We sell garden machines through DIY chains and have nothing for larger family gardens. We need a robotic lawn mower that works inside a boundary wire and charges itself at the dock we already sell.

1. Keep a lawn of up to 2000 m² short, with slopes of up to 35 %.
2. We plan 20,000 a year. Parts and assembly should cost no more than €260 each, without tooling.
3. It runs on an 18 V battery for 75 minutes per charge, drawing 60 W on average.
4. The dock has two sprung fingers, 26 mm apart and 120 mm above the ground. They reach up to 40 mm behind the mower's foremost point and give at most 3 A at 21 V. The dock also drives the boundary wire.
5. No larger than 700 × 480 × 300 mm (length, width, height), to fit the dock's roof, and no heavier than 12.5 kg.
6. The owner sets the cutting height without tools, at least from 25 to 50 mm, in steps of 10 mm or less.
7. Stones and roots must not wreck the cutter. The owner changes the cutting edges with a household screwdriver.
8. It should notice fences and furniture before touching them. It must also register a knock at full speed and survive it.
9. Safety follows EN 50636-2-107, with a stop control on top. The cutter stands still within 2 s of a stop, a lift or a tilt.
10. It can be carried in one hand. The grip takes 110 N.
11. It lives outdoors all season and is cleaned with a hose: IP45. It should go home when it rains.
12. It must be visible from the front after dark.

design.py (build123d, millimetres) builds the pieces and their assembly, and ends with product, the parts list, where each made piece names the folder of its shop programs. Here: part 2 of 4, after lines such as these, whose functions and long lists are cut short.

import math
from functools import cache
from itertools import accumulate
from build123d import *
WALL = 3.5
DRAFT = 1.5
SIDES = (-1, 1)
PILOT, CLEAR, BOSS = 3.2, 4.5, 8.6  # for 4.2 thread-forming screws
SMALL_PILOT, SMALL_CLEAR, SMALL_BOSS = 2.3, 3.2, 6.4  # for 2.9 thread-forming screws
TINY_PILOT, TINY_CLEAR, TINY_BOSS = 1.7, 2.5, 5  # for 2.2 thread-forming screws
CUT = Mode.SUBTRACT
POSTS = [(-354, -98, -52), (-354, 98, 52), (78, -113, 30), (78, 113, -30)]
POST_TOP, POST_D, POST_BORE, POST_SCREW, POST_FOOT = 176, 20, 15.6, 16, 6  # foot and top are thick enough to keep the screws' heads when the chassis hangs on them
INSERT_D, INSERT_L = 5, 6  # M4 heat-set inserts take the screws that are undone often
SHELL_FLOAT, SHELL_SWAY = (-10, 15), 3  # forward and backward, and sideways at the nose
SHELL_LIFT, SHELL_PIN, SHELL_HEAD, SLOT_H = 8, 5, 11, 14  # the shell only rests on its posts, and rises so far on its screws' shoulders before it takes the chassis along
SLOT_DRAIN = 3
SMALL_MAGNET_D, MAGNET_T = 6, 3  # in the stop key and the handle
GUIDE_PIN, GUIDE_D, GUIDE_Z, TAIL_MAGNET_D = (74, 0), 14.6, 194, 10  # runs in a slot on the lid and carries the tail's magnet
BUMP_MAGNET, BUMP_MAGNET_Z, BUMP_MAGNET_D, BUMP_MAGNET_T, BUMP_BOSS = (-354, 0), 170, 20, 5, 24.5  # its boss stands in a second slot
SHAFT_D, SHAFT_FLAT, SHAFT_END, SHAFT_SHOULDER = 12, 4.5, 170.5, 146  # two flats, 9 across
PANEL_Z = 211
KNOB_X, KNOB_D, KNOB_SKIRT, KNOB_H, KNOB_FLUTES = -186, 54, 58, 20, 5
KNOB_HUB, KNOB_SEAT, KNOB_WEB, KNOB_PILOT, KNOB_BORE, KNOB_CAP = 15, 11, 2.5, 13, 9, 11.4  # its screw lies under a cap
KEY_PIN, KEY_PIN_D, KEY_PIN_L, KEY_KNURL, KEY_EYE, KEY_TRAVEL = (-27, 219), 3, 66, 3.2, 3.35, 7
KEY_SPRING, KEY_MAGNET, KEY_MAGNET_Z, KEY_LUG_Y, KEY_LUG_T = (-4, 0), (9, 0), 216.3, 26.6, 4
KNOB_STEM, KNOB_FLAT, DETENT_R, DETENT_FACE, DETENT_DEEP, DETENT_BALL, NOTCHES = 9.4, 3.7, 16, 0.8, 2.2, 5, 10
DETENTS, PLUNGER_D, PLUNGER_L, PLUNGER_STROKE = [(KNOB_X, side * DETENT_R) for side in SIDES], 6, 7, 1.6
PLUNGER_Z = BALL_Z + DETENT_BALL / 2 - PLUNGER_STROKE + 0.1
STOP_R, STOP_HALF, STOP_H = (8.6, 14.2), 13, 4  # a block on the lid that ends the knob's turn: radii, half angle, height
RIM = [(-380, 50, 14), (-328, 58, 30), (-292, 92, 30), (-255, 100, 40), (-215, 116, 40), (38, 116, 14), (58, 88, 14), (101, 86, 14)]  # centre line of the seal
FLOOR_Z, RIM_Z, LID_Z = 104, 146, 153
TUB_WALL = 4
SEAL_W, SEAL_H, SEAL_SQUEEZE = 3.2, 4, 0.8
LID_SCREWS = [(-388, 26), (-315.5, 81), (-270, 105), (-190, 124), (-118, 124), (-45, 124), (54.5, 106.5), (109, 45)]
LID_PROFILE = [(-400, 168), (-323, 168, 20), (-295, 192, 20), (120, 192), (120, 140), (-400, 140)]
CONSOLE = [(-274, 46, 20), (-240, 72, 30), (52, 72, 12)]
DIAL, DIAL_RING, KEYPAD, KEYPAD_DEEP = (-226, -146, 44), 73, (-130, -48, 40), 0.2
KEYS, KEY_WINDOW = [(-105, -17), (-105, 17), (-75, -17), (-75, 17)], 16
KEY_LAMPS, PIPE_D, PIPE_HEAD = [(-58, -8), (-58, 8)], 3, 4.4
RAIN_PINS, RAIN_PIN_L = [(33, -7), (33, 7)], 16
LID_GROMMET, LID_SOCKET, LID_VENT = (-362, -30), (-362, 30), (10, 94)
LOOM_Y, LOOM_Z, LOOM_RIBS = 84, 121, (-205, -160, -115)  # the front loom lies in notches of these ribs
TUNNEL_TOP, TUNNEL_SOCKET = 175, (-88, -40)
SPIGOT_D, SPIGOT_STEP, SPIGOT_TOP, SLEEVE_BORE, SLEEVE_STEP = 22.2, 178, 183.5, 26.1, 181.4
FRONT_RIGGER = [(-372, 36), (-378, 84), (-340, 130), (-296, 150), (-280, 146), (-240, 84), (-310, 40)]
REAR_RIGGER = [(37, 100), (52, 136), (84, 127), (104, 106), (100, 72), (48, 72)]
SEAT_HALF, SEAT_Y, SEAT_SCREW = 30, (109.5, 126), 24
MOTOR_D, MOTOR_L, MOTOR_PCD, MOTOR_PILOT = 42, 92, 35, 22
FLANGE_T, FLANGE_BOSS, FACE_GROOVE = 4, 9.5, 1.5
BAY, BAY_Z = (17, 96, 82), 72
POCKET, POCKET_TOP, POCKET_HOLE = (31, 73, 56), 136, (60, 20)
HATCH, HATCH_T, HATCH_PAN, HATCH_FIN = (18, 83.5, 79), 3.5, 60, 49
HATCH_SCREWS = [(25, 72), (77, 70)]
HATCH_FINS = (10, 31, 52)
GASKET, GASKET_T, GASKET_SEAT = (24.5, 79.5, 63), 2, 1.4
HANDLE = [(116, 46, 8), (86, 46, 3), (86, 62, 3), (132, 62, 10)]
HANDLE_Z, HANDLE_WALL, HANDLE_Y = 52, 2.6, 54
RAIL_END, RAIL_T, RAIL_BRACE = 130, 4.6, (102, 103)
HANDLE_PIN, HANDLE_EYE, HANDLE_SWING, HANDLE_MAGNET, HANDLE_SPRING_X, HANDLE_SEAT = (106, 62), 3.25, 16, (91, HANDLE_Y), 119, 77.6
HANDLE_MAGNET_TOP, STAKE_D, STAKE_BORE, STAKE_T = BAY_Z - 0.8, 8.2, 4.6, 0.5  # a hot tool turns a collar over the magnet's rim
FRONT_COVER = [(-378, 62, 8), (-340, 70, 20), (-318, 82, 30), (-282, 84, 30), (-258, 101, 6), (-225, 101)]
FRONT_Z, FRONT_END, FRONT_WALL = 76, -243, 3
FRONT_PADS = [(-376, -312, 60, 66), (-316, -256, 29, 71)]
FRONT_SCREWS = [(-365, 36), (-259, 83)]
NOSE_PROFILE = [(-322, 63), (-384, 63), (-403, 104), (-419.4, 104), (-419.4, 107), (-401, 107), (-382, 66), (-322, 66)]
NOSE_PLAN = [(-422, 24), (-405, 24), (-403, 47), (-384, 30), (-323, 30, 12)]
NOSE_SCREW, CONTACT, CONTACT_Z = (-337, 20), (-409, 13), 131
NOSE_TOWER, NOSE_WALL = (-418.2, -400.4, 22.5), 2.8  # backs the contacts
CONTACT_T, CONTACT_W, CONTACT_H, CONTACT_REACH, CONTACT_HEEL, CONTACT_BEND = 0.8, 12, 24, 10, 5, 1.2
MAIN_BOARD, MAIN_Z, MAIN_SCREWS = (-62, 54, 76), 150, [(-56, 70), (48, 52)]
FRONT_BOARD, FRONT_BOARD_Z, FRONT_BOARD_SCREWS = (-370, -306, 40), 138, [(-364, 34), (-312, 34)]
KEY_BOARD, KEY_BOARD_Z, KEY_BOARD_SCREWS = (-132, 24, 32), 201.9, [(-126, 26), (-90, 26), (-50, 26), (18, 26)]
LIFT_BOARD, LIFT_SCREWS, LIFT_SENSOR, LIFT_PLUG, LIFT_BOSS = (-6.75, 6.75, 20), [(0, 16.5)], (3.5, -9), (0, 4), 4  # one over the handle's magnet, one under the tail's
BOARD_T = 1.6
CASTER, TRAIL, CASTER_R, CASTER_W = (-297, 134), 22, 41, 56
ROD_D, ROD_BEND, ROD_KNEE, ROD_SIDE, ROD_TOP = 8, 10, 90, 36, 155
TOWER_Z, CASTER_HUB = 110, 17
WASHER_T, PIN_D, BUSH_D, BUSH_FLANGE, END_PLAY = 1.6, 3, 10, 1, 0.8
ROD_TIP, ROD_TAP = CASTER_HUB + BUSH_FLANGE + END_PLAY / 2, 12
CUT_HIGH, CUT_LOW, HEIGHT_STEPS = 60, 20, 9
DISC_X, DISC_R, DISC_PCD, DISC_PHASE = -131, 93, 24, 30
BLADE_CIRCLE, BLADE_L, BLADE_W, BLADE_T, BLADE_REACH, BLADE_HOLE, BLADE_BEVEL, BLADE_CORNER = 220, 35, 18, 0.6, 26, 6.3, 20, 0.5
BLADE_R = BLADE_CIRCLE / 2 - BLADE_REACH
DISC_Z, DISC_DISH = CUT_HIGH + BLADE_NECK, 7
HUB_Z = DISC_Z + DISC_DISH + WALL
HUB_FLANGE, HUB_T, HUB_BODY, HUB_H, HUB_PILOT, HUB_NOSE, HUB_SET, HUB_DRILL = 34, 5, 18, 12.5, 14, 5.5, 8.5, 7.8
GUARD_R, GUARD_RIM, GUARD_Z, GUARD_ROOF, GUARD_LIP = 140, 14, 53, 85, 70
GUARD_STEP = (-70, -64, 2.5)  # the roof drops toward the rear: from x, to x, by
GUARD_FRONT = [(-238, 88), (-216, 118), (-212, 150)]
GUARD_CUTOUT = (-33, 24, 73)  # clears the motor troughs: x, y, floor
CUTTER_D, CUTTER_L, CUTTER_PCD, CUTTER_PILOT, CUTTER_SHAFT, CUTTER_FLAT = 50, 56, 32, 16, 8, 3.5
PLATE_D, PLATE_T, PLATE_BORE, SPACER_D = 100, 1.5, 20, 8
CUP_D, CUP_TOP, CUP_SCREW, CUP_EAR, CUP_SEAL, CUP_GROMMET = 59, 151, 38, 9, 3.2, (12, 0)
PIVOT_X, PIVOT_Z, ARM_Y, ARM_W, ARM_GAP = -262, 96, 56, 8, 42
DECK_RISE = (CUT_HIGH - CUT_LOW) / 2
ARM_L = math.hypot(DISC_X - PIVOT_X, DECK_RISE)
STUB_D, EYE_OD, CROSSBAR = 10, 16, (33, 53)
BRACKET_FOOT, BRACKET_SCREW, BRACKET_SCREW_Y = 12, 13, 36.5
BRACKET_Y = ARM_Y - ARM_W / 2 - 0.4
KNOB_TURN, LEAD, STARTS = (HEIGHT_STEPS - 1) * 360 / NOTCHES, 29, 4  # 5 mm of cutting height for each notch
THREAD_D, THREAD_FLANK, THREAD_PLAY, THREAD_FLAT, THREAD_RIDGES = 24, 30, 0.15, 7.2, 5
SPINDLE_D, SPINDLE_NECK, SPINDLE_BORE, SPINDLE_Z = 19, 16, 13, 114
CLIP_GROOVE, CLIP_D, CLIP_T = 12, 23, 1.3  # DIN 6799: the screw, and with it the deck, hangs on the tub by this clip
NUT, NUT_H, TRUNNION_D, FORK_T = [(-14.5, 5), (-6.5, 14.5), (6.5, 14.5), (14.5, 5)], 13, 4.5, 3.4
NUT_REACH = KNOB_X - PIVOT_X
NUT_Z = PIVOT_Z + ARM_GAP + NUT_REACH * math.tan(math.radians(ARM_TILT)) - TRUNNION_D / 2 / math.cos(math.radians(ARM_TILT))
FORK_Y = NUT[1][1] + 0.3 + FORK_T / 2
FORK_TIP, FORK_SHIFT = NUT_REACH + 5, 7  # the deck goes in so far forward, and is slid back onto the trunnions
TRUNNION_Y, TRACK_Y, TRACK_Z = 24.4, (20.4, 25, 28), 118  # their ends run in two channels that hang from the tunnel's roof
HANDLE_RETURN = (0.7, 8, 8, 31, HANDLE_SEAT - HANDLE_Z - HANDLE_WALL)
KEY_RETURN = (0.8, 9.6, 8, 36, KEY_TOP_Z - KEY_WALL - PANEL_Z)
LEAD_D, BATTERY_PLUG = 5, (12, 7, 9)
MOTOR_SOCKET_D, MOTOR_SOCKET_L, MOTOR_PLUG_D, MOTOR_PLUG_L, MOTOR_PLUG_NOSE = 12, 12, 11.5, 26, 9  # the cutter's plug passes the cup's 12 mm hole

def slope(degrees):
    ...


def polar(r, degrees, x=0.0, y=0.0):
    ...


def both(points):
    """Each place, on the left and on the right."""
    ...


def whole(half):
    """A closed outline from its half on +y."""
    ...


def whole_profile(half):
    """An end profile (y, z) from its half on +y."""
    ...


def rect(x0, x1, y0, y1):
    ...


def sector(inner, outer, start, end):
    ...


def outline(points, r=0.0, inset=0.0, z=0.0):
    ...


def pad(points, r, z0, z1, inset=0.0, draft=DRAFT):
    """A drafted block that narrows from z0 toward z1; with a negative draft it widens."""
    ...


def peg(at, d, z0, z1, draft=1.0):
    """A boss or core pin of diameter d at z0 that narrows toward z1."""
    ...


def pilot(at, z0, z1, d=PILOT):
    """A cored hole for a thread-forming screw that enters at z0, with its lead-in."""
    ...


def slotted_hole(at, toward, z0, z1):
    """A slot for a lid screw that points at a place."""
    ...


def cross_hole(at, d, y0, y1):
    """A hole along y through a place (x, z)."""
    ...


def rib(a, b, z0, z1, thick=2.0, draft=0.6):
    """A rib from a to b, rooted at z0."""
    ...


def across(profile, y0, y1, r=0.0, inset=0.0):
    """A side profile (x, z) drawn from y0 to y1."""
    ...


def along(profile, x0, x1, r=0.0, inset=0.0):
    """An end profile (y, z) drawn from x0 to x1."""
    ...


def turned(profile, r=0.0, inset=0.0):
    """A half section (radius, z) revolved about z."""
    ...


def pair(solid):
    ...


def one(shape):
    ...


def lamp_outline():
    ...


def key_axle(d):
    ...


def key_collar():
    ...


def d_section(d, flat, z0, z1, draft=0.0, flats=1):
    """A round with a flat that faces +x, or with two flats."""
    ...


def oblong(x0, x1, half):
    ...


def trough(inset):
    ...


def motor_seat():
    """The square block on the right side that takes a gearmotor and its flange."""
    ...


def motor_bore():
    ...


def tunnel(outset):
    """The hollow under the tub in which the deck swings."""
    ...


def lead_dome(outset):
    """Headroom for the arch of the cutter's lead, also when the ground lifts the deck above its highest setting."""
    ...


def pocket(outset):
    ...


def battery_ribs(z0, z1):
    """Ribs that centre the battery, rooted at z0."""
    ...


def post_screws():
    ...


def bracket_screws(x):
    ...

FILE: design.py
def riggers():
    """The right outriggers: trays, open below, that carry the caster and the shell posts."""
    trays = [pad(plan, 7, RIM_Z, RIM_Z - 18) - pad(plan, 7, RIM_Z - WALL, RIM_Z - 19, 2.7, -DRAFT) for plan in (FRONT_RIGGER, REAR_RIGGER)]
    braces = [rib(CASTER, end, RIM_Z - 1, TOWER_Z + 4, 2.6) for end in ((-304, 76), (-262, 94))]
    return [*trays, *braces, rib(CASTER, (-332, 131), RIM_Z - 1, RIM_Z - 17, 2.4), peg(CASTER, 17.4, RIM_Z, TOWER_Z)]


def post_seats():
    """An oval wall under each post on the right, within its outrigger."""
    seats, oval = [], oblong(-POST_SCREW - 8.5, POST_SCREW + 8.5, 11)
    for (x, y, turn), plan in zip(POSTS[1::2], (FRONT_RIGGER, REAR_RIGGER)):
        wall = pad(oval, 9, RIM_Z - 1, RIM_Z - 15, draft=1) - pad(oval, 9, RIM_Z - 1, RIM_Z - 15, 2.2, -1)
        seats.append(Pos(x, y, 0) * Rot(0, 0, turn) * wall & pad(plan, 7, RIM_Z, RIM_Z - 18, 1.3))
    return seats


def handle_rail():
    """The right rail behind the tub, with its brace: a tongue takes the handle's pin, a nib its spring, and the end stops it."""
    (x, z), spring, swing = HANDLE_PIN, HANDLE_SPRING_X, math.radians(HANDLE_SWING)
    stop = [(end, z + (BAY_Z - z) / math.cos(swing) + (end - x) * math.tan(swing)) for end in (RAIL_END - 0.8, spring + 5.4)]
    nib = [(spring + 2.6, HANDLE_SEAT), (spring + 2.2, HANDLE_SEAT - 3.5), (spring - 2.2, HANDLE_SEAT - 3.5), (spring - 2.6, HANDLE_SEAT)]
    tongue = [(x + 5.6, HANDLE_SEAT), (x + 5, z - 5, 4), (x - 5, z - 5, 4), (x - 5.6, BAY_Z + 2)]
    profile = [(RAIL_END, RIM_Z), *stop, *nib, *tongue, (BAY[1] - 2, BAY_Z + 2), (BAY[1] - 2, RIM_Z)]
    rail = rib((BAY[1] - 4, HANDLE_Y), (RAIL_END + 2, HANDLE_Y), RIM_Z, z - 6, RAIL_T, 0.55) & across(profile, HANDLE_Y - 4, HANDLE_Y + 4)
    return [one(rail - cross_hole(HANDLE_PIN, HANDLE_EYE, 0, 100)), rib(RAIL_BRACE, (RAIL_END - 2, HANDLE_Y), RIM_Z, RIM_Z - 40, 3.2)]


def spigot():
    """Stands on the tunnel: the height screw turns in it, and the lid's sleeve is sealed on it."""
    r, base = SPIGOT_D / 2, SLEEVE_BORE / 2 - 0.35
    return Pos(KNOB_X, 0, 0) * turned([(0, TUNNEL_TOP - 1), (base + 0.05, TUNNEL_TOP - 1), (base, SPIGOT_STEP), (r, SPIGOT_STEP), (r - 0.05, SPIGOT_TOP - 0.8),
                                       (r - 0.5, SPIGOT_TOP), (0, SPIGOT_TOP)])


def nut_track():
    """The right channel for the nut's trunnion."""
    (inner, floor, outer), half, roof = TRACK_Y, TRUNNION_D / 2 + 0.05, TUNNEL_TOP - WALL
    groove = pad(rect(KNOB_X - half, KNOB_X + half, inner - 1, floor), 0, roof, TRACK_Z, draft=-0.55)
    return one(pad(rect(KNOB_X - half - 3.2, KNOB_X + half + 3.2, inner, outer), 1.2, roof + 1, TRACK_Z, draft=0.55) - groove)


def bracket_guides():
    """Under the tub on the right: a fence along which a bracket's foot slides, and the peg that stops its tongue."""
    foot, fence = PIVOT_Z - BRACKET_FOOT, BRACKET_SCREW_Y - 4.6
    return [rib((PIVOT_X - BRACKET_SCREW, fence), (PIVOT_X + 2, fence), FLOOR_Z + 1, foot, 2.4),
            peg((PIVOT_X + 3.65, BRACKET_SCREW_Y + 1.5), 5.4, FLOOR_Z + 1, foot + WALL + 1, 0.6)]


def lift_board_places():
    """At the handle the sensor looks down, at the tail it looks up."""
    handle = Pos(BAY[1] - 11.5, HANDLE_MAGNET[1] + LIFT_SENSOR[1], BAY_Z + WALL + LIFT_BOSS + BOARD_T) * Rot(180, 0, 0)
    return handle, Pos(GUIDE_PIN[0] - LIFT_SENSOR[0], -LIFT_SENSOR[1], LID_PROFILE[3][1] - WALL - LIFT_BOSS - BOARD_T)


def lift_bosses(place):
    return [place * peg(p, TINY_BOSS + 0.2, BOARD_T + LIFT_BOSS + 1, BOARD_T) for p in both(LIFT_SCREWS)]


def lift_pilots(place):
    return [place * pilot(p, BOARD_T, BOARD_T + LIFT_BOSS + 1.5, TINY_PILOT) for p in both(LIFT_SCREWS)]


def tub_room():
    with BuildPart() as room:
        add(pad(whole(RIM), 0, LID_Z + 1, FLOOR_Z + TUB_WALL, 1.8 + TUB_WALL - 0.3))
        add([*pair(trough(TUB_WALL)), pad(oblong(*BAY), 6, FLOOR_Z + 6, BAY_Z + WALL, WALL, 1)])
        add([tunnel(WALL), pocket(WALL)], mode=CUT)
        add(lift_bosses(lift_board_places()[0]), mode=CUT)
        add([peg(p, BOSS, BAY_Z + 14, BAY_Z, -1) for p in both(HATCH_SCREWS)], mode=CUT)
        add([peg(p, BOSS, FLOOR_Z + 15, FLOOR_Z, -1) for p in both(FRONT_SCREWS)], mode=CUT)
        for screws, top in ((MAIN_SCREWS, MAIN_Z), (FRONT_BOARD_SCREWS, FRONT_BOARD_Z)):
            for p in both(screws):
                foot = POCKET_TOP + WALL if p[0] > 0 else FLOOR_Z + TUB_WALL
                add(peg(p, SMALL_BOSS - 0.6, top, foot - 1, -0.5) - pilot(p, top, max(top - 24, foot), SMALL_PILOT), mode=CUT)
        notch = pad(rect(-220, -100, LOOM_Y - 2.55, LOOM_Y + 2.55), 0, LOOM_Z - 3, LOOM_Z + 6, draft=-0.6)
        for x in LOOM_RIBS:
            add([web - notch for web in pair(rib((x, 66), (x, 114), FLOOR_Z + 2, LOOM_Z + 5, 2.2))], mode=CUT)
    return one(room.part)


def make_tub():
    rim = whole(RIM)
    with BuildPart() as tub:
        add(pad(rim, 0, RIM_Z, FLOOR_Z, 1.8))
        add([pad(rim, 0, RIM_Z, RIM_Z - WALL, -4.2), pad(rim, 0, RIM_Z, LID_Z - 1, -4.2)])
        add([*pair(trough(0)), pad(oblong(*BAY), 6, FLOOR_Z + 1, BAY_Z, draft=1), *pair(motor_seat())])
        add([part for right in (*riggers(), *post_seats(), *handle_rail(), *bracket_guides()) for part in pair(right)])
        add([peg(p, BOSS + 1.4, RIM_Z, RIM_Z - 10).fuse(peg(p, BOSS + 1.4, RIM_Z, LID_Z)) for p in both(LID_SCREWS)])
        add([peg(p, BOSS, RIM_Z - 1, RIM_Z - 13) for p in post_screws()])
        add([peg(p, BOSS, FLOOR_Z + 1, PIVOT_Z - BRACKET_FOOT + WALL) for p in bracket_screws(PIVOT_X)])
        add(tub_room(), mode=CUT)
        add(pad(rim, 0, RIM_Z, LID_Z, -2, -1) - pad(rim, 0, RIM_Z, LID_Z, 2, 1), mode=CUT)
        add(one(tunnel(WALL) & pad(rim, 0, RIM_Z - 5, 200, 6, 0)))
        add([spigot(), lead_dome(WALL)])
        add([tunnel(0), lead_dome(0), pocket(0), *pair(motor_bore())], mode=CUT)
        add([*battery_ribs(POCKET_TOP + 1, POCKET_TOP - 28), *pair(nut_track())])
        add(lift_pilots(lift_board_places()[0]), mode=CUT)
        add(pilot((KNOB_X, 0), TUNNEL_TOP - WALL, SPIGOT_TOP + 1, SPINDLE_NECK + 0.4), mode=CUT)
        add([peg(TUNNEL_SOCKET, MOTOR_SOCKET_D + 0.2, TUNNEL_TOP - 4, TUNNEL_TOP + 1, 0), peg(POCKET_HOLE, 16, POCKET_TOP - 1, POCKET_TOP + 4, 0)], mode=CUT)
        for z in (RIM_Z, TOWER_Z):
            add([bush_seat(p, z, (RIM_Z + TOWER_Z) / 2) for p in both([CASTER])], mode=CUT)
        add([peg(p, 12, RIM_Z - WALL - 1, RIM_Z + 1, 0) for p in POSTS], mode=CUT)
        add([pilot(p, LID_Z, RIM_Z - 7.5) for p in both(LID_SCREWS)] + [pilot(p, RIM_Z, RIM_Z - 11) for p in post_screws()], mode=CUT)
        add([pilot(p, BAY_Z, BAY_Z + 12) for p in both(HATCH_SCREWS)] + [pilot(p, FLOOR_Z, FLOOR_Z + 13) for p in both(FRONT_SCREWS)], mode=CUT)
        add([pilot(p, PIVOT_Z - BRACKET_FOOT + WALL, FLOOR_Z) for p in bracket_screws(PIVOT_X)], mode=CUT)
    return tub.part


def make_main_seal():
    with BuildPart() as seal:
        add(pad(whole(RIM), 0, RIM_Z, RIM_Z + SEAL_H, -SEAL_W / 2, 2))
        add(pad(whole(RIM), 0, RIM_Z, RIM_Z + SEAL_H, SEAL_W / 2, -2), mode=CUT)
    return seal.part


def lid_body(inset=0.0):
    hood = pad(whole(RIM), 0, LID_Z - inset, 200, inset - 1.5, 2) & across(LID_PROFILE, -140, 140, inset=inset)
    return one(one(hood).fuse(pad(whole(CONSOLE), 0, PANEL_Z - inset, 185, inset, -8)))


def shell_slot(at, d, sway, z):
    """An oval wall on the lid, within which a boss of the shell floats and rises. Water leaves it by a slit in each side."""
    reach, middle = d / 2 + 0.1, at[0] + sum(SHELL_FLOAT) / 2
    slot = oblong(at[0] - reach + SHELL_FLOAT[0], at[0] + reach + SHELL_FLOAT[1], reach + sway)
    drain = pad(oblong(middle - SLOT_DRAIN / 2, middle + SLOT_DRAIN / 2, d), 0, z, z + SLOT_H + 1, draft=-1)
    return pad(slot, d / 2 - 0.5, z - 1, z + SLOT_H, -3, 1) - pad(slot, d / 2 - 0.5, z - 1, z + SLOT_H, 0, -0.6) - drain

def make_lid():
    rim, knob, under, front, back = whole(RIM), (KNOB_X, 0), PANEL_Z - WALL, LID_PROFILE[0][1], LID_PROFILE[3][1]
    with BuildPart() as lid:
        add(lid_body())
        add([pad(rim, 0, LID_Z, LID_Z + WALL, -4.2), *(peg(p, BOSS + 3, LID_Z, LID_Z + WALL) for p in both(LID_SCREWS))])
        add(lid_body(WALL), mode=CUT)
        tongue = RIM_Z + SEAL_H - SEAL_SQUEEZE
        add(pad(rim, 0, LID_Z + 1, tongue, -1.3, 2) - pad(rim, 0, LID_Z + 1, tongue, 1.3, -2))
        add(peg(knob, SLEEVE_BORE + 4.6, under + 1, TUNNEL_TOP + 1, 0.55))
        add([pilot(knob, TUNNEL_TOP + 1, SLEEVE_STEP, SLEEVE_BORE), peg(knob, CLIP_D + 0.6, SLEEVE_STEP, under, 0.55)], mode=CUT)
        add([peg(p, PLUNGER_D + 5, under + 1, PLUNGER_Z - PLUNGER_L - 3) for p in DETENTS])
        add(lift_bosses(lift_board_places()[1]))
        add(lift_pilots(lift_board_places()[1]), mode=CUT)
        add([peg(p, TINY_BOSS, under + 1, KEY_BOARD_Z + BOARD_T) for p in both(KEY_BOARD_SCREWS)])
        add([peg(p, 6.4, under + 1, under - 4) for p in RAIN_PINS])
        add([shell_slot(GUIDE_PIN, GUIDE_D, 0.2, back), shell_slot(BUMP_MAGNET, BUMP_BOSS, SHELL_SWAY, front), key_collar()])
        add(pad(oblong(*KEYPAD), 5, PANEL_Z + 1, PANEL_Z - KEYPAD_DEEP, -0.3, 2), mode=CUT)
        add(pad(oblong(*DIAL), 9, PANEL_Z - 0.5, PANEL_Z + 1, 0, 10) - pad(oblong(*DIAL), 9, PANEL_Z - 0.5, PANEL_Z + 1, 2, -10))
        with Locations((KNOB_X, 0, PANEL_Z)):
            add(turned([(KNOB_SKIRT / 2 + 0.6, -0.5), (DIAL_RING / 2, -0.5), (DIAL_RING / 2 - 0.6, 1), (KNOB_SKIRT / 2 + 0.8, 1)]))
            add(pad(sector(*STOP_R, -STOP_HALF, STOP_HALF), 0, -1, STOP_H, draft=1))
        with Locations((KNOB_X, 0, PANEL_Z + 1)):
            with PolarLocations(KNOB_SKIRT / 2 + 3.8, HEIGHT_STEPS, start_angle=-KNOB_TURN / 2, angular_range=KNOB_TURN, endpoint=True):
                Box(4, 1, 0.8, mode=CUT)
        add(peg(KEY_SPRING, 7.6, PANEL_Z - 1, PANEL_Z + 2, 5))
        add(pair(pad(rect(KEY_PIN[0] - 4, KEY_PIN[0] + 4, KEY_LUG_Y - KEY_LUG_T / 2, KEY_LUG_Y + KEY_LUG_T / 2), 1, PANEL_Z - 1, KEY_PIN[1] + 4, draft=0.6)))
        add(key_axle(KEY_PIN_D), mode=CUT)
        add(pilot(knob, PANEL_Z, under - 1, KNOB_HUB + 0.4), mode=CUT)
        add([peg(p, PLUNGER_D, PANEL_Z, PLUNGER_Z - PLUNGER_L - 0.5, 0).fuse(peg(p, PLUNGER_D + 0.7, PLUNGER_Z - 1, PANEL_Z, -10)) for p in DETENTS], mode=CUT)
        add([slotted_hole(p, knob, LID_Z - 0.5, LID_Z + WALL + 0.01) for p in both(LID_SCREWS)], mode=CUT)
        for places, d, top in ((KEYS, KEY_WINDOW, PANEL_Z), (KEY_LAMPS, PIPE_D + 0.2, PANEL_Z), ([LID_GROMMET], 12, front), ([LID_SOCKET], 10.2, front),
                               ([LID_VENT], 6, back)):
            add([peg(p, d, top + 1, top - WALL - 0.5, 0) for p in places], mode=CUT)
        add([peg(p, 3.2, PANEL_Z + 1, under - 5, 0) for p in RAIN_PINS], mode=CUT)
        add([pilot(p, KEY_BOARD_Z + BOARD_T, under + 1.5, TINY_PILOT) for p in both(KEY_BOARD_SCREWS)], mode=CUT)
    return lid.part


def make_keypad_film():
    with BuildPart() as film:
        with BuildSketch():
            RectangleRounded(KEYPAD[1] - KEYPAD[0], 2 * KEYPAD[2], 5)
            with Locations(*((x - sum(KEYPAD[:2]) / 2, y) for x, y in KEY_LAMPS)):
                Circle(PIPE_HEAD / 2 + 0.3, mode=CUT)
        extrude(amount=KEYPAD_DEEP)
    return film.part


def face_groove(z, way):
    """The groove for an ISO 3601 O-ring 44 x 2, in a face at z."""
    return turned([(21.6, z), (21.7, z + way * FACE_GROOVE), (24.3, z + way * FACE_GROOVE), (24.4, z)])


def make_drive_flange():
    with BuildPart() as flange:
        with BuildSketch():
            RectangleRounded(2 * SEAT_HALF, 2 * SEAT_HALF, 6)
        extrude(amount=FLANGE_T, taper=2)
        add(peg((0, 0), MOTOR_PILOT + 4.6, FLANGE_T, FLANGE_BOSS))
        Hole(MOTOR_PILOT / 2)  # takes the gearmotor's pilot and a DIN 3760 seal 12 x 22 x 7
        add([peg((0, 0), MOTOR_PILOT + 0.8, FLANGE_BOSS, FLANGE_BOSS - 0.8, 30), peg((0, 0), MOTOR_PILOT + 0.8, 0, 0.5, 45)], mode=CUT)
        with GridLocations(2 * SEAT_SCREW, 2 * SEAT_SCREW, 2, 2):
            Hole(CLEAR / 2)
        with PolarLocations(MOTOR_PCD / 2, 4):
            Hole(CLEAR / 2)
        add(face_groove(0, 1), mode=CUT)
    return flange.part


def make_battery_hatch():
    under, (x0, x1, half) = BAY_Z - HATCH_T, POCKET
    with BuildPart() as hatch:
        add(pad(oblong(*HATCH), 6, BAY_Z, under))
        add(pad(oblong(*POCKET), 4, under + 0.5, HATCH_PAN, -2.5, 2))
        for y, front, top in (*((y, 45, HATCH_PAN) for y in HATCH_FINS), (73, 36, under)):
            rear, low = (x1 + 1.5, HATCH_FIN) if top == HATCH_PAN else (x1 - 5, HATCH_FIN + 6)
            add(pair(one(rib((front - 2, y), (rear + 2, y), top + 1, low, 2.4,
                             1) & across([(front, top + 0.5), (rear, top + 0.5), (rear - 1, low), (rear - 4, low)], y - 3, y + 3))))
        add(pad(oblong(*POCKET), 4, BAY_Z, HATCH_PAN + 2.5, 0, 2), mode=CUT)
        add(battery_ribs(HATCH_PAN + 2, BAY_Z - 3))
        add(pad(oblong(*GASKET), 6, BAY_Z, BAY_Z - GASKET_SEAT, -0.5), mode=CUT)
        with Locations(*((x, y, BAY_Z) for x, y in both(HATCH_SCREWS))):
            Hole(CLEAR / 2)
    return hatch.part


def make_hatch_gasket():
    with BuildPart() as gasket:
        with BuildSketch():
            RectangleRounded(GASKET[1] - GASKET[0], 2 * GASKET[2], 6)
            RectangleRounded(POCKET[1] - POCKET[0] + 1, 2 * POCKET[2] + 1, 4, mode=CUT)
        extrude(amount=GASKET_T)
    return gasket.part


def make_handle(staked=True):
    """As moulded, the lip over the magnet is an upright collar of the same volume."""
    plan, (x, _), floor = [*HANDLE, *((x, -y, r) for x, y, r in HANDLE[::-1])], HANDLE_PIN, HANDLE_Z + HANDLE_WALL
    (_, inner, _), (front, outer, _) = HANDLE[1:3]
    top, seat = HANDLE_MAGNET_TOP, SMALL_MAGNET_D + 0.15
    lip = STAKE_BORE if staked else seat
    with BuildPart() as handle:
        add(pad(plan, 0, BAY_Z, HANDLE_Z, draft=2))
        fillet(handle.faces().sort_by(Axis.Z)[0].edges(), 1.8)
        add(pad(plan, 0, BAY_Z, floor, HANDLE_WALL, 2), mode=CUT)
        add([rib((117.5, y), (130.5, y), floor - 0.5, BAY_Z - 1, 2) for y in (-30, 0, 30)])
        add(pair(pad(rect(x - 2.8, x + 2.8, inner + 1.5, HANDLE_Y - 1.7), 0, floor - 0.5, BAY_Z - 5, draft=0.6)))
        add([peg(p, 6.2, floor - 0.5, floor + 2.5, 6) for p in both([(HANDLE_SPRING_X, HANDLE_Y)])])
        add(pad(rect(front + 1.5, HANDLE_MAGNET[0] + 5.4, inner + 1.5, outer - 1.5), 0, floor - 0.5, top, draft=0.6))
        add([peg(HANDLE_MAGNET, seat, top + 1, top - MAGNET_T, 0), peg(HANDLE_MAGNET, 5, top, floor)], mode=CUT)
        with BuildSketch(Plane.XY.offset(top)), Locations(HANDLE_MAGNET):
            Circle(STAKE_D / 2)
            Circle(lip / 2, mode=CUT)
        extrude(amount=STAKE_T * (STAKE_D**2 - STAKE_BORE**2) / (STAKE_D**2 - lip**2))
        add(pair(cross_hole(HANDLE_PIN, PIN_D, inner - 1, outer + 1)), mode=CUT)
    return handle.part


def front_cover_body(inset=0.0):
    tray = pad(whole(FRONT_COVER), 0, FLOOR_Z - 0.5 + inset, FRONT_Z + inset, inset)
    pads = [pad(oblong(x0, x1, half), 8, FRONT_Z + inset + 1, z + inset, inset + 0.5, 8) for x0, x1, half, z in FRONT_PADS]
    hinges = pair(pad(rect(PIVOT_X - 14, FRONT_END + 12, ARM_Y - 13, ARM_Y + 14), 3, FRONT_Z + inset + 1, FRONT_Z - 4 + inset, inset, 8))
    return one(tray.fuse(*pads, *hinges))


def behind_front_cover():
    return across([(FRONT_END, FLOOR_Z + 5), (FRONT_END - 1, 60), (-200, 60), (-200, FLOOR_Z + 5)], -120, 120)


def front_cover_windows():
    """Slots under the hinges, drains, and holes under the brackets' screws."""
    slots = [rect(PIVOT_X - 8, FRONT_END + 2, ARM_Y - 4.7, ARM_Y + 4.7), rect(-295, -280, ARM_Y - 8, ARM_Y + 8)]
    return [w for plan in slots for w in pair(pad(plan, 1.5, 60, FRONT_Z + 4, draft=0))] + [peg(p, 9, 60, FRONT_Z + 4, 0) for p in bracket_screws(PIVOT_X) if p[0] > PIVOT_X]


def make_front_cover():
    with BuildPart() as cover:
        add(front_cover_body())
        add(front_cover_body(FRONT_WALL), mode=CUT)
        add(behind_front_cover(), mode=CUT)
        for p in both(FRONT_SCREWS):
            floor = FRONT_PADS[0][3] if p[0] < FRONT_PADS[0][1] else FRONT_Z
            add(peg(p, 12.6, FLOOR_Z, floor + 1, -1))
            add([peg(p, 8.6, FLOOR_Z - WALL, floor - 1, -1), peg(p, CLEAR, FLOOR_Z - WALL, FLOOR_Z, 0)], mode=CUT)
        low = FRONT_PADS[0][3]
        add([peg(p, BOSS, low + 13, low + 1, -1) for p in both([NOSE_SCREW])])
        add([pilot(p, low, low + 11) for p in both([NOSE_SCREW])], mode=CUT)
        add(front_cover_windows(), mode=CUT)
    return cover.part


def make_charge_nose():
    (front, rear, half), shelf = NOSE_TOWER, NOSE_PROFILE[2][1]
    with BuildPart() as nose:
        add(across(NOSE_PROFILE, -60, 60))
        add(pad(whole(NOSE_PLAN), 0, 60, 110, draft=1), mode=Mode.INTERSECT)
        add(pad(oblong(*NOSE_TOWER), 2, shelf + 1, CONTACT_Z, draft=0.6))
        fillet(nose.faces().sort_by(Axis.Z)[-1].edges(), CONTACT_BEND + 0.1)
        add(pair(pad(rect(front + NOSE_WALL, rear - NOSE_WALL, NOSE_WALL / 2, half - NOSE_WALL), 1, shelf, CONTACT_Z - NOSE_WALL, draft=0.6)), mode=CUT)
        add([peg(p, SMALL_BOSS, CONTACT_Z - 1, CONTACT_Z - 12) for p in both([CONTACT])])
        gusset = [(front, shelf + 1), (rear - 1.6, shelf + 1), (-388, 75)]
        add([one(rib((-420, y), (-380, y), shelf + 2, 70, 2.4) & across(gusset, y - 3, y + 3)) for y in (NOSE_WALL / 2 - half, 0, half - NOSE_WALL / 2)])
        add([pilot(p, CONTACT_Z, CONTACT_Z - 10, SMALL_PILOT) for p in both([CONTACT])], mode=CUT)
        add([peg(p, CLEAR, 60, 70, 0) for p in both([NOSE_SCREW])], mode=CUT)
    return nose.part


def make_charge_contact():
    """An angle about its screw hole."""
    knee, inner = (-CONTACT_REACH, 0, 0), CONTACT_T - CONTACT_REACH
    with BuildPart() as contact:
        with BuildSketch(Plane.XZ):
            Polygon((CONTACT_HEEL, 0), (-CONTACT_REACH, 0), (-CONTACT_REACH, CONTACT_H), (inner, CONTACT_H), (inner, CONTACT_T), (CONTACT_HEEL, CONTACT_T), align=None)
        extrude(amount=CONTACT_W / 2, both=True)
        fillet(contact.edges().filter_by(Axis.Y).sort_by_distance(knee)[1], CONTACT_BEND)
        fillet(contact.edges().filter_by(Axis.Y).sort_by_distance(knee)[0], CONTACT_BEND + CONTACT_T)
        Hole(SMALL_CLEAR / 2)
    return contact.part


def bare_board(size, screws, hole=SMALL_CLEAR):
    """A board about its own middle, with its mounting holes."""
    x0, x1, half = size
    with BuildPart() as board:
        with BuildSketch():
            RectangleRounded(x1 - x0, 2 * half, 2)
            with Locations(*((x - (x0 + x1) / 2, y) for x, y in both(screws))):
                Circle(hole / 2, mode=CUT)
        extrude(amount=BOARD_T)
    return board.part


def make_main_board():
    return bare_board(MAIN_BOARD, MAIN_SCREWS)


def make_front_board():
    return bare_board(FRONT_BOARD, FRONT_BOARD_SCREWS)


def make_keypad_board():
    return bare_board(KEY_BOARD, KEY_BOARD_SCREWS, TINY_CLEAR)


def make_lift_board():
    return bare_board(LIFT_BOARD, LIFT_SCREWS, TINY_CLEAR)


def make_lamp_board():
    with BuildPart() as board:
        with BuildSketch():
            add(Face(outline(lamp_outline(), 3, 0.3)))
        extrude(amount=BOARD_T, dir=(0, 0, 1))
    return board.part


# ---------------------------------------------------------------- casters


def bush_seat(at, z, end):
    """A seat for a flanged plastic bush 8 x 10 x 10 (the sizes of ISO 3547) that enters at z, and the relieved bore behind it."""
    way = math.copysign(1, end - z)
    return peg(at, BUSH_D, z, z + way * 8.4, 0).fuse(peg(at, BUSH_D + 1, z, z + way * 0.6, 45), peg(at, BUSH_D, z + way * 8.4, z + way * 9.2, 14),
        peg(at, BUSH_D - 0.4, z + way * 9.2, end))


def caster_path():
    return [(0, 0, ROD_TOP), (0, 0, ROD_KNEE), (0, -ROD_SIDE, ROD_KNEE), (TRAIL, -ROD_SIDE, CASTER_R), (TRAIL, ROD_TIP, CASTER_R)]


def caster_pins():
    """Cross pins that hold the stem in its tower and the wheel on its axle, each along its plane's z. The one under the tower lies where a knock on the wheel bends the stem least."""
    off = BUSH_FLANGE + WASHER_T + PIN_D / 2
    return [Plane((0, 0, RIM_Z + off + END_PLAY), z_dir=(1, 0, 0)), Plane((0, 0, TOWER_Z - off), z_dir=(0, 1, 0)),
            Plane((TRAIL, -CASTER_HUB - off - END_PLAY / 2, CASTER_R), z_dir=(1, 0, 0))]


def make_caster_arm():
    with BuildPart() as arm:
        with BuildLine() as path:
            FilletPolyline(*caster_path(), radius=ROD_BEND)
        with BuildSketch(Plane.XY.offset(ROD_TOP)):
            Circle(ROD_D / 2)
        sweep(path=path.line)
        ends = arm.faces().filter_by(GeomType.PLANE)
        chamfer([edge for end in ends for edge in end.edges()], 0.5)
        with Locations(*caster_pins()):
            Cylinder(PIN_D / 2, ROD_D + 2, mode=CUT)
        with Locations(Plane(caster_path()[-1], z_dir=(0, 1, 0))):
            Hole(2.5, ROD_TAP)
        add(Plane(caster_path()[-1], z_dir=(0, -1, 0)) * turned([(0, 0), (2.1, 0), (2.1, ROD_TAP + 2.25), (0, ROD_TAP + 3.5)]), mode=CUT)
    return arm.part


def make_caster_half():
    half, r, wall = CASTER_W / 2, CASTER_R, 3
    with BuildPart() as shell:
        with BuildSketch(Plane.XZ):
            with BuildLine():
                ThreePointArc((r, 0), (r - 1, 11), (r - 3.2, 21))
                ThreePointArc((r - 3.2, 21), (r - 6.4, 26.2), (r - 12, half))
                Polyline((r - 12, half), (22, half - 0.6), (13, CASTER_HUB), (0, CASTER_HUB), (0, 0), (7.2, 0), (7.5, CASTER_HUB - wall),
                         (14.2, CASTER_HUB - wall), (23.3, half - wall - 0.4), (r - 12, half - wall))
                ThreePointArc((r - 12, half - wall), (r - 8.3, 23.8), (r - 6.1, 20.2))
                ThreePointArc((r - 6.1, 20.2), (r - 4, 10.6), (r - wall, 0))
                Line((r - wall, 0), (r, 0))
            make_face()
        revolve(axis=Axis.Z)
        with PolarLocations(0, 6):
            add(one(rib((7, 0), (r, 0), half, 3, 2.2) & turned([(0, 0), (r - 1.5, 0), (r - 2.4, 11), (r - 4.6, 20.6), (r - 7.3, 25.2), (r - 12, half - 1.5),
                (22.6, half - 2), (13.6, CASTER_HUB - 1.5), (0, CASTER_HUB - 1.5)])))
        for turn in (0, 180):  # two lips and two rebates locate the other half
            add(Rot(0, 0, turn + 5) * Solid.revolve(Plane.XZ * Face(outline([(r - wall, 0.5), (r - wall + 0.05, -1.8), (r - 1.7, -1.8), (r - 1.6, 0.5)])), 80, Axis.Z))
            add(Rot(0, 0, turn + 93) * Solid.revolve(Plane.XZ * Face(outline([(r - wall - 1, 0), (r - wall - 1, 2), (r - 1.6, 2), (r - 1.5, 0)])), 84, Axis.Z), mode=CUT)
        add(bush_seat((0, 0), CASTER_HUB, 0), mode=CUT)
    return shell.part


# ---------------------------------------------------------------- cutter deck


def guard_wall(r, z0, z1, draft):
    """A U in plan: round behind the disc, straight and open toward the front."""
    return pad([(-270, -r), (DISC_X + r, -r, r - 0.5), (DISC_X + r, r, r - 0.5), (-270, r)], 0, z0, z1, draft=draft)


def under_roof(rise=0.0):
    """All that lies under the guard's roof, which steps down toward the rear."""
    start, end, drop = GUARD_STEP
    roof = [(-300, GUARD_ROOF), (start + rise / 5, GUARD_ROOF), (end + rise / 5, GUARD_ROOF - drop), (40, GUARD_ROOF - drop)]
    return across([*((x, z + rise) for x, z in roof), (40, 0), (-300, 0)], -200, 200)


def guard_room():
    return one(guard_wall(GUARD_R - GUARD_RIM, GUARD_Z - 1, GUARD_ROOF + 1, 5) & under_roof())


def cutter_screws():
    return [polar(CUTTER_PCD / 2, 45 + 90 * k) for k in range(4)]


def bracket_nests():
    """Ribs from the bosses on the guard, whose raised ends take the brackets' feet between them."""
    foot, toe, top = PIVOT_Z + DECK_RISE - BRACKET_FOOT, BRACKET_SCREW + 5.15, GUARD_ROOF + WALL
    nest = pad(oblong(DISC_X - toe, DISC_X + toe, BRACKET_Y + 0.15), 0, foot, foot + 3, draft=-15)
    ends = [(p, end) for p in bracket_screws(DISC_X) for end in ((p[0], math.copysign(BRACKET_Y + 3.2, p[1])), (DISC_X + math.copysign(toe + 3, p[0] - DISC_X), p[1]))]
    return [one(rib(a, b, top - 1, foot + 2.5, 2.4) - nest) for a, b in ends]


def guard_plan():
    return pad(whole([*GUARD_FRONT, (30, GUARD_FRONT[-1][1])]), 0, GUARD_Z - 1, GUARD_ROOF + WALL + 6, draft=1)


def cup_screws():
    return [(DISC_X + way * CUP_SCREW, 0) for way in SIDES]


def make_cutter_guard():
    top, middle, inner = GUARD_ROOF + WALL, (DISC_X, 0), GUARD_R - GUARD_RIM
    with BuildPart() as guard:
        add(guard_wall(GUARD_R, GUARD_Z + 5, GUARD_LIP, DRAFT).fuse(guard_wall(GUARD_R, GUARD_Z + 5, GUARD_Z + 2, 12), guard_wall(GUARD_R - 0.64, GUARD_Z + 2, GUARD_Z, 50)))
        add(guard_wall(GUARD_R - 3.8, GUARD_Z + WALL, GUARD_LIP + 1, -DRAFT), mode=CUT)
        add(one(guard_wall(inner + WALL, GUARD_Z + 1, top + 1, 5) & under_roof(WALL)))
        add([rib(polar(46, turn, *middle), polar(95, turn, *middle), GUARD_ROOF - 1, top + 5, 2.3) for turn in (30, 90, 150, 210, 270, 330)])
        add(guard_room(), mode=CUT)
        add(guard_plan(), mode=Mode.INTERSECT)
        x, y, floor = GUARD_CUTOUT
        add(pair(pad(rect(x, 30, y, 150), 4, floor, top + 1, draft=-2)), mode=CUT)
        add(peg(middle, CUP_D - 4, top - 1, top + 9, 0) - peg(middle, CUTTER_D + 0.3, top, top + 9, -1))
        foot = PIVOT_Z + DECK_RISE - BRACKET_FOOT
        add([peg(p, BOSS - 0.4, foot, top - 1, -1) for p in bracket_screws(DISC_X)] + [peg(p, BOSS, top + CUP_EAR, top - 1, -1) for p in cup_screws()])
        add(bracket_nests())
        add([pilot(p, foot, top) for p in bracket_screws(DISC_X)] + [pilot(p, top + CUP_EAR, top - 1.5) for p in cup_screws()], mode=CUT)
        add(Pos(DISC_X, 0, 0) * face_groove(top, -1), mode=CUT)
        add([peg(middle, CUTTER_PILOT + 0.1, GUARD_ROOF, top, 0)] + [peg((DISC_X + x, y), SPACER_D + 0.15, GUARD_ROOF, top, 0) for x, y in cutter_screws()], mode=CUT)
    return guard.part


def make_motor_plate():
    with BuildPart() as plate:
        with BuildSketch():
            Circle(PLATE_D / 2)
            Circle(PLATE_BORE / 2, mode=CUT)
            with Locations(*cutter_screws()):
                Circle(CLEAR / 2, mode=CUT)
        extrude(amount=PLATE_T)
    return plate.part


def make_motor_cup():
    """Stands on z = 0, the guard's roof."""
    high, ear = CUP_TOP - GUARD_ROOF - WALL, CUP_EAR
    with BuildPart() as cup:
        with BuildSketch(Plane.XZ):
            r = CUP_D / 2
            lean = (high - ear) * slope(DRAFT)
            Polygon((r + 0.4, 0), (r + 2.3, 0), (r + 2.45, ear), (r + 2.35, ear + WALL), (r + 1.2, ear + WALL + 3), (r + 1.2 - lean, high - 2), (r - 2.3, high),
                    (0, high), (0, high - WALL),
                    (r - 1.9 - lean, high - WALL), (r - 1.9, ear + 1), (r - 1.8, CUP_SEAL), (r, CUP_SEAL), (r, 0.7), align=None)
        revolve(axis=Axis.Z)
        with BuildSketch(Plane.XY.offset(ear)):
            SlotCenterToCenter(2 * CUP_SCREW, 12)
            Circle(CUP_D / 2, mode=CUT)
            with GridLocations(2 * CUP_SCREW, 0, 2, 1):
                Circle(CLEAR / 2, mode=CUT)
        extrude(amount=WALL)
        add(peg(CUP_GROMMET, 12, high - WALL, high, 0), mode=CUT)
    return cup.part


def make_disc_hub():
    """Its flange lies on z = 0, the disc's top."""
    with BuildPart() as hub:
        with BuildSketch(Plane.XZ):
            Polygon((0, -HUB_NOSE), (HUB_PILOT / 2, -HUB_NOSE), (HUB_PILOT / 2, 0), (HUB_FLANGE / 2, 0), (HUB_FLANGE / 2, HUB_T), (HUB_BODY / 2, HUB_T),
                    (HUB_BODY / 2, HUB_H), (CUTTER_SHAFT / 2, HUB_H), (CUTTER_SHAFT / 2, 0),
                    (HUB_DRILL / 2, 0), (HUB_DRILL / 2, -0.6), (0, -0.6 - HUB_DRILL / 2 / slope(70)), align=None)
        revolve(axis=Axis.Z)
        rims = hub.edges().filter_by(GeomType.CIRCLE)
        chamfer([*rims.group_by(Axis.Z)[0], *rims.group_by(Axis.Z)[-1]], 0.5)
        with Locations((0, 0, HUB_T)):
            with PolarLocations(DISC_PCD / 2, 3, start_angle=DISC_PHASE):
                Hole(2, HUB_T)
        with Locations((-HUB_BODY / 2, 0, HUB_SET)):
            Cylinder(2, HUB_BODY, rotation=(0, 90, 0), mode=CUT)
    return hub.part


def make_cutting_disc():
    """Its rim's underside lies on z = 0."""
    with BuildPart() as disc:
        with BuildSketch(Plane.XZ):
            Polygon((0, DISC_DISH), (26, DISC_DISH), (66, 0), (DISC_R - 1, 0), (DISC_R, 1), (DISC_R - 0.2, 7), (DISC_R - 2.6, 7), (DISC_R - 2.8, WALL),
                    (66.3, WALL), (26.3, DISC_DISH + WALL), (0, DISC_DISH + WALL), align=None)
        revolve(axis=Axis.Z)
        with PolarLocations(0, 3, start_angle=180):
            add(peg((BLADE_R, 0), 10.4, 1, 9))
            eye = [polar(BLADE_R - 1, 17), (BLADE_R + 7.6, 0, 26), polar(BLADE_R - 1, -17), (BLADE_R - 13, 0, 34)]  # the ridges that shield each blade's screw
            add(pad(eye, 0, 0.5, -0.4, draft=10) - pad(eye, 0, 0.5, -0.4, 1.6, -10))
            add([rib(polar(BLADE_R + 6, side * 17.5), polar(BLADE_R - 3, side * 16.5), 0.5, -0.45, 1.6, 10) for side in SIDES])
            add(peg((BLADE_R, 0), INSERT_D, 0, INSERT_L + 1.2, 0), mode=CUT)
        with PolarLocations(0, 6):
            add(one(rib((30, 0), (BLADE_R - 4, 0), 1, 9, 2) - turned([(0, 0), (0, DISC_DISH + 1), (26, DISC_DISH + 1), (66, 1), (66, 0)])))
        add(peg((0, 0), HUB_PILOT + 0.1, DISC_DISH, DISC_DISH + WALL, 0), mode=CUT)
        with PolarLocations(DISC_PCD / 2, 3, start_angle=DISC_PHASE):
            Hole(CLEAR / 2)
    return disc.part


def make_blade():
    """About its pivot, pointing along +x."""
    run, heel = BLADE_T / slope(BLADE_BEVEL), BLADE_REACH - BLADE_L
    with BuildPart() as blade:
        with BuildSketch():
            with Locations((heel + BLADE_L / 2, 0)):
                RectangleRounded(BLADE_L, BLADE_W, BLADE_CORNER)
        extrude(amount=BLADE_T)
        Hole(BLADE_HOLE / 2)
        add(along(whole_profile([(BLADE_W / 2, 0), (BLADE_W / 2 - run, BLADE_T)]), heel, BLADE_REACH), mode=Mode.INTERSECT)
    return blade.part


def make_arm_bracket():
    """Lies on its back: the lower stub stands on the origin, +y is up in the mower."""
    foot, toe = -BRACKET_FOOT, BRACKET_SCREW + 5
    with BuildPart() as bracket:
        add(pad([(-toe, foot, 1), (toe, foot, 1), (toe, foot + WALL, 1), (8.2, foot + 5, 2), (8, ARM_GAP + 8, 7), (-8, ARM_GAP + 8, 7), (-8.2, foot + 5, 2),
                 (-toe, foot + WALL, 1)], 0, 0, -WALL, draft=1))
        add(pad(rect(-toe + 0.1, toe - 0.1, foot, foot + WALL), 0, -1, BRACKET_SCREW_Y - BRACKET_Y - 3.5, draft=0.5))
        add([rib((x, foot + 1), (x, ARM_GAP + 2), -1, -7, 2.2) for x in (-6.6, 6.6)])
        add(rib((0, foot + 1), (0, foot + WALL + 4.5), -1, BRACKET_SCREW_Y - BRACKET_Y - 2, 2.4))
        for y in (0, ARM_GAP):
            add(peg((0, y), STUB_D, 0, ARM_W + 0.6, 0))
            chamfer(bracket.faces().sort_by(Axis.Z)[-1].edges() if y == 0 else [e for e in bracket.edges().filter_by(GeomType.CIRCLE).group_by(Axis.Z)[-1] if e.arc_center.Y > 1], 0.5)
        add([peg((0, 0), 5, -WALL, ARM_W - 2), pilot((0, ARM_GAP), ARM_W + 0.6, -WALL)], mode=CUT)
        with BuildSketch(Plane.XZ.offset(BRACKET_FOOT + 1)):
            with Locations(*((way * BRACKET_SCREW, BRACKET_SCREW_Y - BRACKET_Y - 4) for way in SIDES)):
                SlotCenterToCenter(8, CLEAR, rotation=90)
        extrude(amount=-WALL - 1.5, mode=CUT)
    return bracket.part


def arm_bores():
    return [Solid.make_cylinder(STUB_D / 2 + 0.12, 200, Plane((x, -100, 0), z_dir=(0, 1, 0))) for x in (0, ARM_L)]

def make_swing_arm():
    """Lies along +x from its front pivot."""
    near, far = CROSSBAR
    with BuildPart() as arm:
        for y in (-ARM_Y, ARM_Y):
            bar = rect(-EYE_OD, ARM_L + EYE_OD, y - ARM_W / 2, y + ARM_W / 2)
            with BuildSketch(Plane.XZ.offset(-y)) as side:
                with Locations((0, 0), (ARM_L, 0)):
                    Circle(EYE_OD / 2)
                with Locations((ARM_L / 2, 0)):
                    Rectangle(ARM_L, WALL)
            add(Solid.extrude(Pos(0, -5, 0) * side.sketch.face(), (0, 10, 0)) & pad(bar, 0, 0, 9, draft=0.6).fuse(pad(bar, 0, 0, -9, draft=0.6)))
            add([rib((0, y), (ARM_L, y), 0, z, 3.4, 1) for z in (-6.5, 6.5)])
        add([pad(rect(near, far, -ARM_Y, ARM_Y), 0, 0, z) for z in (-WALL / 2, WALL / 2)])
        add([rib((x, -ARM_Y), (x, ARM_Y), 0, z, 2.6, 1) for x in (near + 1.5, far - 1.5) for z in (-6, 6)])
        add([rib((near + 1, y), (end, y), 0, z, FORK_T, 0.6) for y in (-FORK_Y, FORK_Y) for end, z in ((NUT_REACH - 6, -6.5), (FORK_TIP, 6.5))])
        add(arm_bores(), mode=CUT)
    return arm.part


def helix(r, z, start, angle):
    """A right-hand helix of the height screw's lead that would cross +x at z."""
    return Rot(0, 0, start) * Edge.make_helix(LEAD, LEAD * angle / 360, r, (0, 0, z + LEAD * start / 360))


def thread_ridge(root, crest, start, angle):
    """A stretch of one trapezoidal thread, from the radius of its root to that of its crest."""
    middle = (THREAD_D + SPINDLE_D) / 4
    half = LEAD / STARTS / 4 - THREAD_PLAY / 2
    wide, narrow = half + abs(root - middle) * slope(THREAD_FLANK), half - abs(crest - middle) * slope(THREAD_FLANK)
    rails = [helix(r, z, start, angle) for r, z in ((root, -wide), (crest, -narrow), (crest, narrow), (root, wide))]
    flanks = [Face.make_surface_from_curves(a, b) for a, b in zip(rails, rails[1:] + rails[:1])]
    return Solid(Shell([*flanks, *(Face(Wire.make_polygon([rail @ end for rail in rails])) for end in (0, 1))])).fix()


def spindle_bores():
    """The height screw is cored from below, in steps that keep its wall even."""
    return [peg((0, 0), SPINDLE_BORE, SPINDLE_Z, SPIGOT_TOP - 4), peg((0, 0), 7.4, SPIGOT_TOP - 4, SPIGOT_TOP + 1),
            peg((0, 0), 4.6, SPIGOT_TOP, PANEL_Z + KNOB_SEAT - KNOB_PILOT)]


def make_height_screw():
    """Stands on the z axis at its true heights. The thread is left off along the mould's parting, so that it draws."""
    shoulder_z, neck_z, top, pitch = TUNNEL_TOP - WALL - 0.5, SPIGOT_TOP + CLIP_T + 3, PANEL_Z + KNOB_SEAT, LEAD / STARTS
    between_flats = Rot(-90, 0, 0) * pad(rect(-THREAD_FLAT, THREAD_FLAT, -LEAD, LEAD), 0, 5, THREAD_D, draft=2)
    ridge = one(thread_ridge(SPINDLE_D / 2 - 0.4, THREAD_D / 2, 30, 120) & between_flats)
    with BuildPart() as screw:
        add([peg((0, 0), SPINDLE_D, SPINDLE_Z, shoulder_z, 0.1), peg((0, 0), SPINDLE_NECK, shoulder_z, neck_z, 0)])
        chamfer(screw.edges().group_by(Axis.Z)[-1], 0.8)
        add(Rot(0, 0, 90) * d_section(KNOB_STEM, KNOB_FLAT, neck_z, top))
        chamfer(screw.edges().group_by(Axis.Z)[-1], 0.4)
        add(peg((0, 0), CLIP_D, SPIGOT_TOP, SPIGOT_TOP + CLIP_T + 0.05, 0) - peg((0, 0), CLIP_GROOVE, SPIGOT_TOP, neck_z, 0), mode=CUT)
        chamfer(screw.edges().group_by(Axis.Z)[0], 0.8)
        with Locations(*((0, 0, NUT_Z - (k + 0.5) * pitch) for k in range(THREAD_RIDGES))):
            with PolarLocations(0, 2):
                add(ridge)
        add([*spindle_bores(), pilot((0, 0), top, top - KNOB_PILOT)], mode=CUT)
    return screw.part


def make_lift_nut():
    """Its trunnions lie along y, and keep it from turning in their tracks. The teeth do not overlap in plan."""
    bore, tooth = THREAD_D / 2 + 0.2, 360 / STARTS - 10
    with BuildPart() as nut:
        add([pad(whole(NUT), 2, 0, way * NUT_H / 2, draft=1) for way in SIDES])
        Cylinder(TRUNNION_D / 2, 2 * TRUNNION_Y, rotation=(90, 0, 0))
        chamfer([*nut.edges().group_by(Axis.Y)[0], *nut.edges().group_by(Axis.Y)[-1]], 0.5)
        Hole(bore)
        add([peg((0, 0), 2 * bore, way * LEAD / STARTS / 2, way * NUT_H, -2) for way in SIDES], mode=CUT)
        with PolarLocations(0, STARTS):
            add(thread_ridge(bore + 0.4, SPINDLE_D / 2 + 0.2, -tooth / 2, tooth))
    return nut.part


# ---------------------------------------------------------------- springs and bought parts


def ring(bore, d, high):
    with BuildPart() as part:
        with BuildSketch():
            Circle(d / 2)
            if bore:
                Circle(bore / 2, mode=CUT)
        extrude(amount=high)
    return part.part


def coil(spring):
    wire, outer, _, _, fitted = spring
    return ring(outer - 2 * wire, outer, fitted)


def make_handle_spring():
    return coil(HANDLE_RETURN)


def make_key_spring():
    return coil(KEY_RETURN)


def make_screw(d, length, head, high, pointed=True, shoulder=None):
    """A pan head screw with a cross recess."""
    tip = [(0.1 * d, -length), (d / 2, 0.8 * d - length)] if pointed else [(0.39 * d, -length), (d / 2, 0.12 * d - length)]
    neck = [(d / 2, -shoulder[1]), (shoulder[0] / 2, -shoulder[1]), (shoulder[0] / 2, 0)] if shoulder else [(d / 2, 0)]
    with BuildPart() as screw:
        with BuildSketch(Plane.XZ):
            Polygon((0, -length), *tip, *neck, (head / 2, 0), (head / 2, 0.55 * high), (0.32 * head, high), (0, high), align=None)
        revolve(axis=Axis.Z)
        with BuildSketch(Plane.XY.offset(high)):
            Rectangle(0.5 * head, 0.13 * head)
            Rectangle(0.13 * head, 0.5 * head)
        extrude(amount=-0.55 * high, mode=CUT)
    return screw.part


def make_set_screw():
    with BuildPart() as screw:
        Cylinder(2, 5, align=(Align.CENTER, Align.CENTER, Align.MAX))
        chamfer(screw.edges().filter_by(GeomType.CIRCLE).sort_by(Axis.Z)[0], 0.45)
        with BuildSketch():
            RegularPolygon(1, 6, major_radius=False)
        extrude(amount=-1.9, mode=CUT)
    return screw.part


def make_insert():
    with BuildPart() as insert:
        Cylinder(INSERT_D / 2, INSERT_L, align=(Align.CENTER, Align.CENTER, Align.MAX))
        Hole(2)
    return insert.part


def make_o_ring(bore, cord):
    with BuildPart() as o_ring:
        Torus((bore + cord) / 2, cord / 2)
    return o_ring.part


def make_bush():
    with BuildPart() as bush:
        with BuildSketch(Plane.XZ):
            bore, seat = ROD_D / 2 + 0.03, BUSH_D / 2 + 0.04  # oversize outside, and E10 inside once pressed in
            Polygon((bore, BUSH_FLANGE), (7.5, BUSH_FLANGE), (7.5, 0), (seat, 0), (seat, -8.2), (seat - 0.45, -9), (bore, -9), align=None)
        revolve(axis=Axis.Z)
    return bush.part


def make_spring_pin():
    with BuildPart() as pin:
        Cylinder(PIN_D / 2, 16)
        chamfer(pin.edges().filter_by(GeomType.CIRCLE), 0.3)
        Hole(PIN_D / 2 - 0.6)
        with Locations((0, -PIN_D / 2, 0)):
            Box(0.36, PIN_D, 16, mode=CUT)
    return pin.part


def make_grommet():
    """As fitted: its bore is stretched round the lead."""
    with BuildPart() as grommet:
        with BuildSketch(Plane.XZ):
            Polygon((LEAD_D / 2, 2), (7.2, 2), (8, 1), (8, 0), (6, 0), (6, -WALL), (6.9, -WALL), (5.5, -WALL - 2), (LEAD_D / 2, -WALL - 2), align=None)
        revolve(axis=Axis.Z)
    return grommet.part


def make_shaft_seal():
    with BuildPart() as seal:
        with BuildSketch(Plane.XZ):
            Polygon((10.65, 0), (11.12, 0.7), (11.12, 6.3), (10.65, 7), (9.6, 7), (9.6, 2), (8.1, 2), (8.1, 6.6), (7.6, 6.6), (6, 5), (7.4, 2), (6, 0.7),
                    (6, 0.3), (7.5, 0), align=None)
        revolve(axis=Axis.Z)
    return seal.part


def make_gearmotor():
    """The case: its front face lies on z = 0."""
    with BuildPart() as case:
        with BuildSketch(Plane.XZ):
            r = MOTOR_D / 2
            Polygon((6.05, 2), (MOTOR_PILOT / 2 - 0.05, 2), (MOTOR_PILOT / 2 - 0.05, 0), (r, 0), (r, -44), (r - 0.5, -44.5), (r - 0.5, 2 - MOTOR_L),
                    (r - 2, -MOTOR_L), (0, -MOTOR_L), (0, -20), (6.05, -20), align=None)
        revolve(axis=Axis.Z)
        with PolarLocations(MOTOR_PCD / 2, 4):
            Hole(2, 8)
    return case.part


def make_gearmotor_shaft():
    end = SHAFT_END - SEAT_Y[1]
    with BuildPart() as shaft:
        add(peg((0, 0), SHAFT_D, -19.9, end, 0))
        chamfer(shaft.edges().filter_by(GeomType.CIRCLE).sort_by(Axis.Z)[-1], 0.8)
        add([pad(rect(way * SHAFT_FLAT, way * 10, -10, 10), 0, SHAFT_SHOULDER - SEAT_Y[1] - 2, end, draft=0) for way in SIDES], mode=CUT)
        add(peg((0, 0), 5, end, end - 14, 0), mode=CUT)
    return shaft.part


def make_cutter_motor():
    """The case stands on z = 0, with its shaft down."""
    with BuildPart() as case:
        with BuildSketch(Plane.XZ):
            r = CUTTER_D / 2
            Polygon((4.05, -2), (CUTTER_PILOT / 2, -2), (CUTTER_PILOT / 2, 0), (r, 0), (r, CUTTER_L - 2), (r - 2, CUTTER_L), (0, CUTTER_L), (0, 45), (4.05, 45), align=None)
        revolve(axis=Axis.Z)
        add([peg(p, 4, 0, 7, 0) for p in cutter_screws()], mode=CUT)
    return case.part


def make_cutter_shaft():
    end = HUB_Z - GUARD_ROOF - WALL
    with BuildPart() as shaft:
        add(peg((0, 0), CUTTER_SHAFT - 0.01, end, 44.9, 0))
        chamfer(shaft.edges().filter_by(GeomType.CIRCLE).sort_by(Axis.Z)[0], 0.5)
        add(pad(rect(-10, -CUTTER_FLAT, -10, 10), 0, end + HUB_SET - 2.2, end + HUB_SET + 3, draft=0), mode=CUT)  # the flat's lower shoulder keeps the hub on
    return shaft.part


def make_block(length, width, high, r):
    with BuildPart() as block:
        with BuildSketch():
            RectangleRounded(length, width, r)
        extrude(amount=high)
    return block.part


def make_ball():
    with BuildPart() as ball:
        Sphere(DETENT_BALL / 2)
    return ball.part


def make_plunger():
    """The sleeve of a press-in ball plunger: its collar's face lies on z = 0, and its rolled lip keeps the ball."""
    r, bore = PLUNGER_D / 2 + 0.03, DETENT_BALL / 2 + 0.03
    with BuildPart() as sleeve:
        with BuildSketch(Plane.XZ):
            Polygon((bore - 0.13, 0), (r + 0.22, 0), (r + 0.22, -1), (r, -1), (r, 0.4 - PLUNGER_L), (r - 0.3, -PLUNGER_L), (0, -PLUNGER_L), (0, 0.5 - PLUNGER_L),
                    (bore, 0.5 - PLUNGER_L), (bore, -0.4), align=None)
        revolve(axis=Axis.Z)
    return sleeve.part


def make_clip():
    """Its mouth opens toward +x."""
    with BuildPart() as clip:
        with BuildSketch():
            Circle(CLIP_D / 2)
            Circle(CLIP_GROOVE / 2, mode=CUT)
            Rectangle(CLIP_D, 10.2, align=(Align.MIN, Align.CENTER), mode=CUT)
        extrude(amount=CLIP_T)
    return clip.part


def make_stud(d, length, head, high):
    with BuildPart() as stud:
        add([peg((0, 0), d, 0, -length, 0), peg((0, 0), head, 0, high, 25)])
    return stud.part


def make_key_pin():
    """The straight knurl bites into one lug; the rest slides through."""
    with BuildPart() as pin:
        Cylinder(KEY_PIN_D / 2 - 0.02, KEY_PIN_L)
        chamfer(pin.edges().filter_by(GeomType.CIRCLE), 0.3)
        with BuildSketch(Plane.XY.offset(KEY_LUG_Y - KEY_LUG_T / 2)):
            with PolarLocations(KEY_KNURL / 2 - 0.2, 16):
                RegularPolygon(0.2, 4)
        extrude(amount=KEY_LUG_T)
    return pin.part
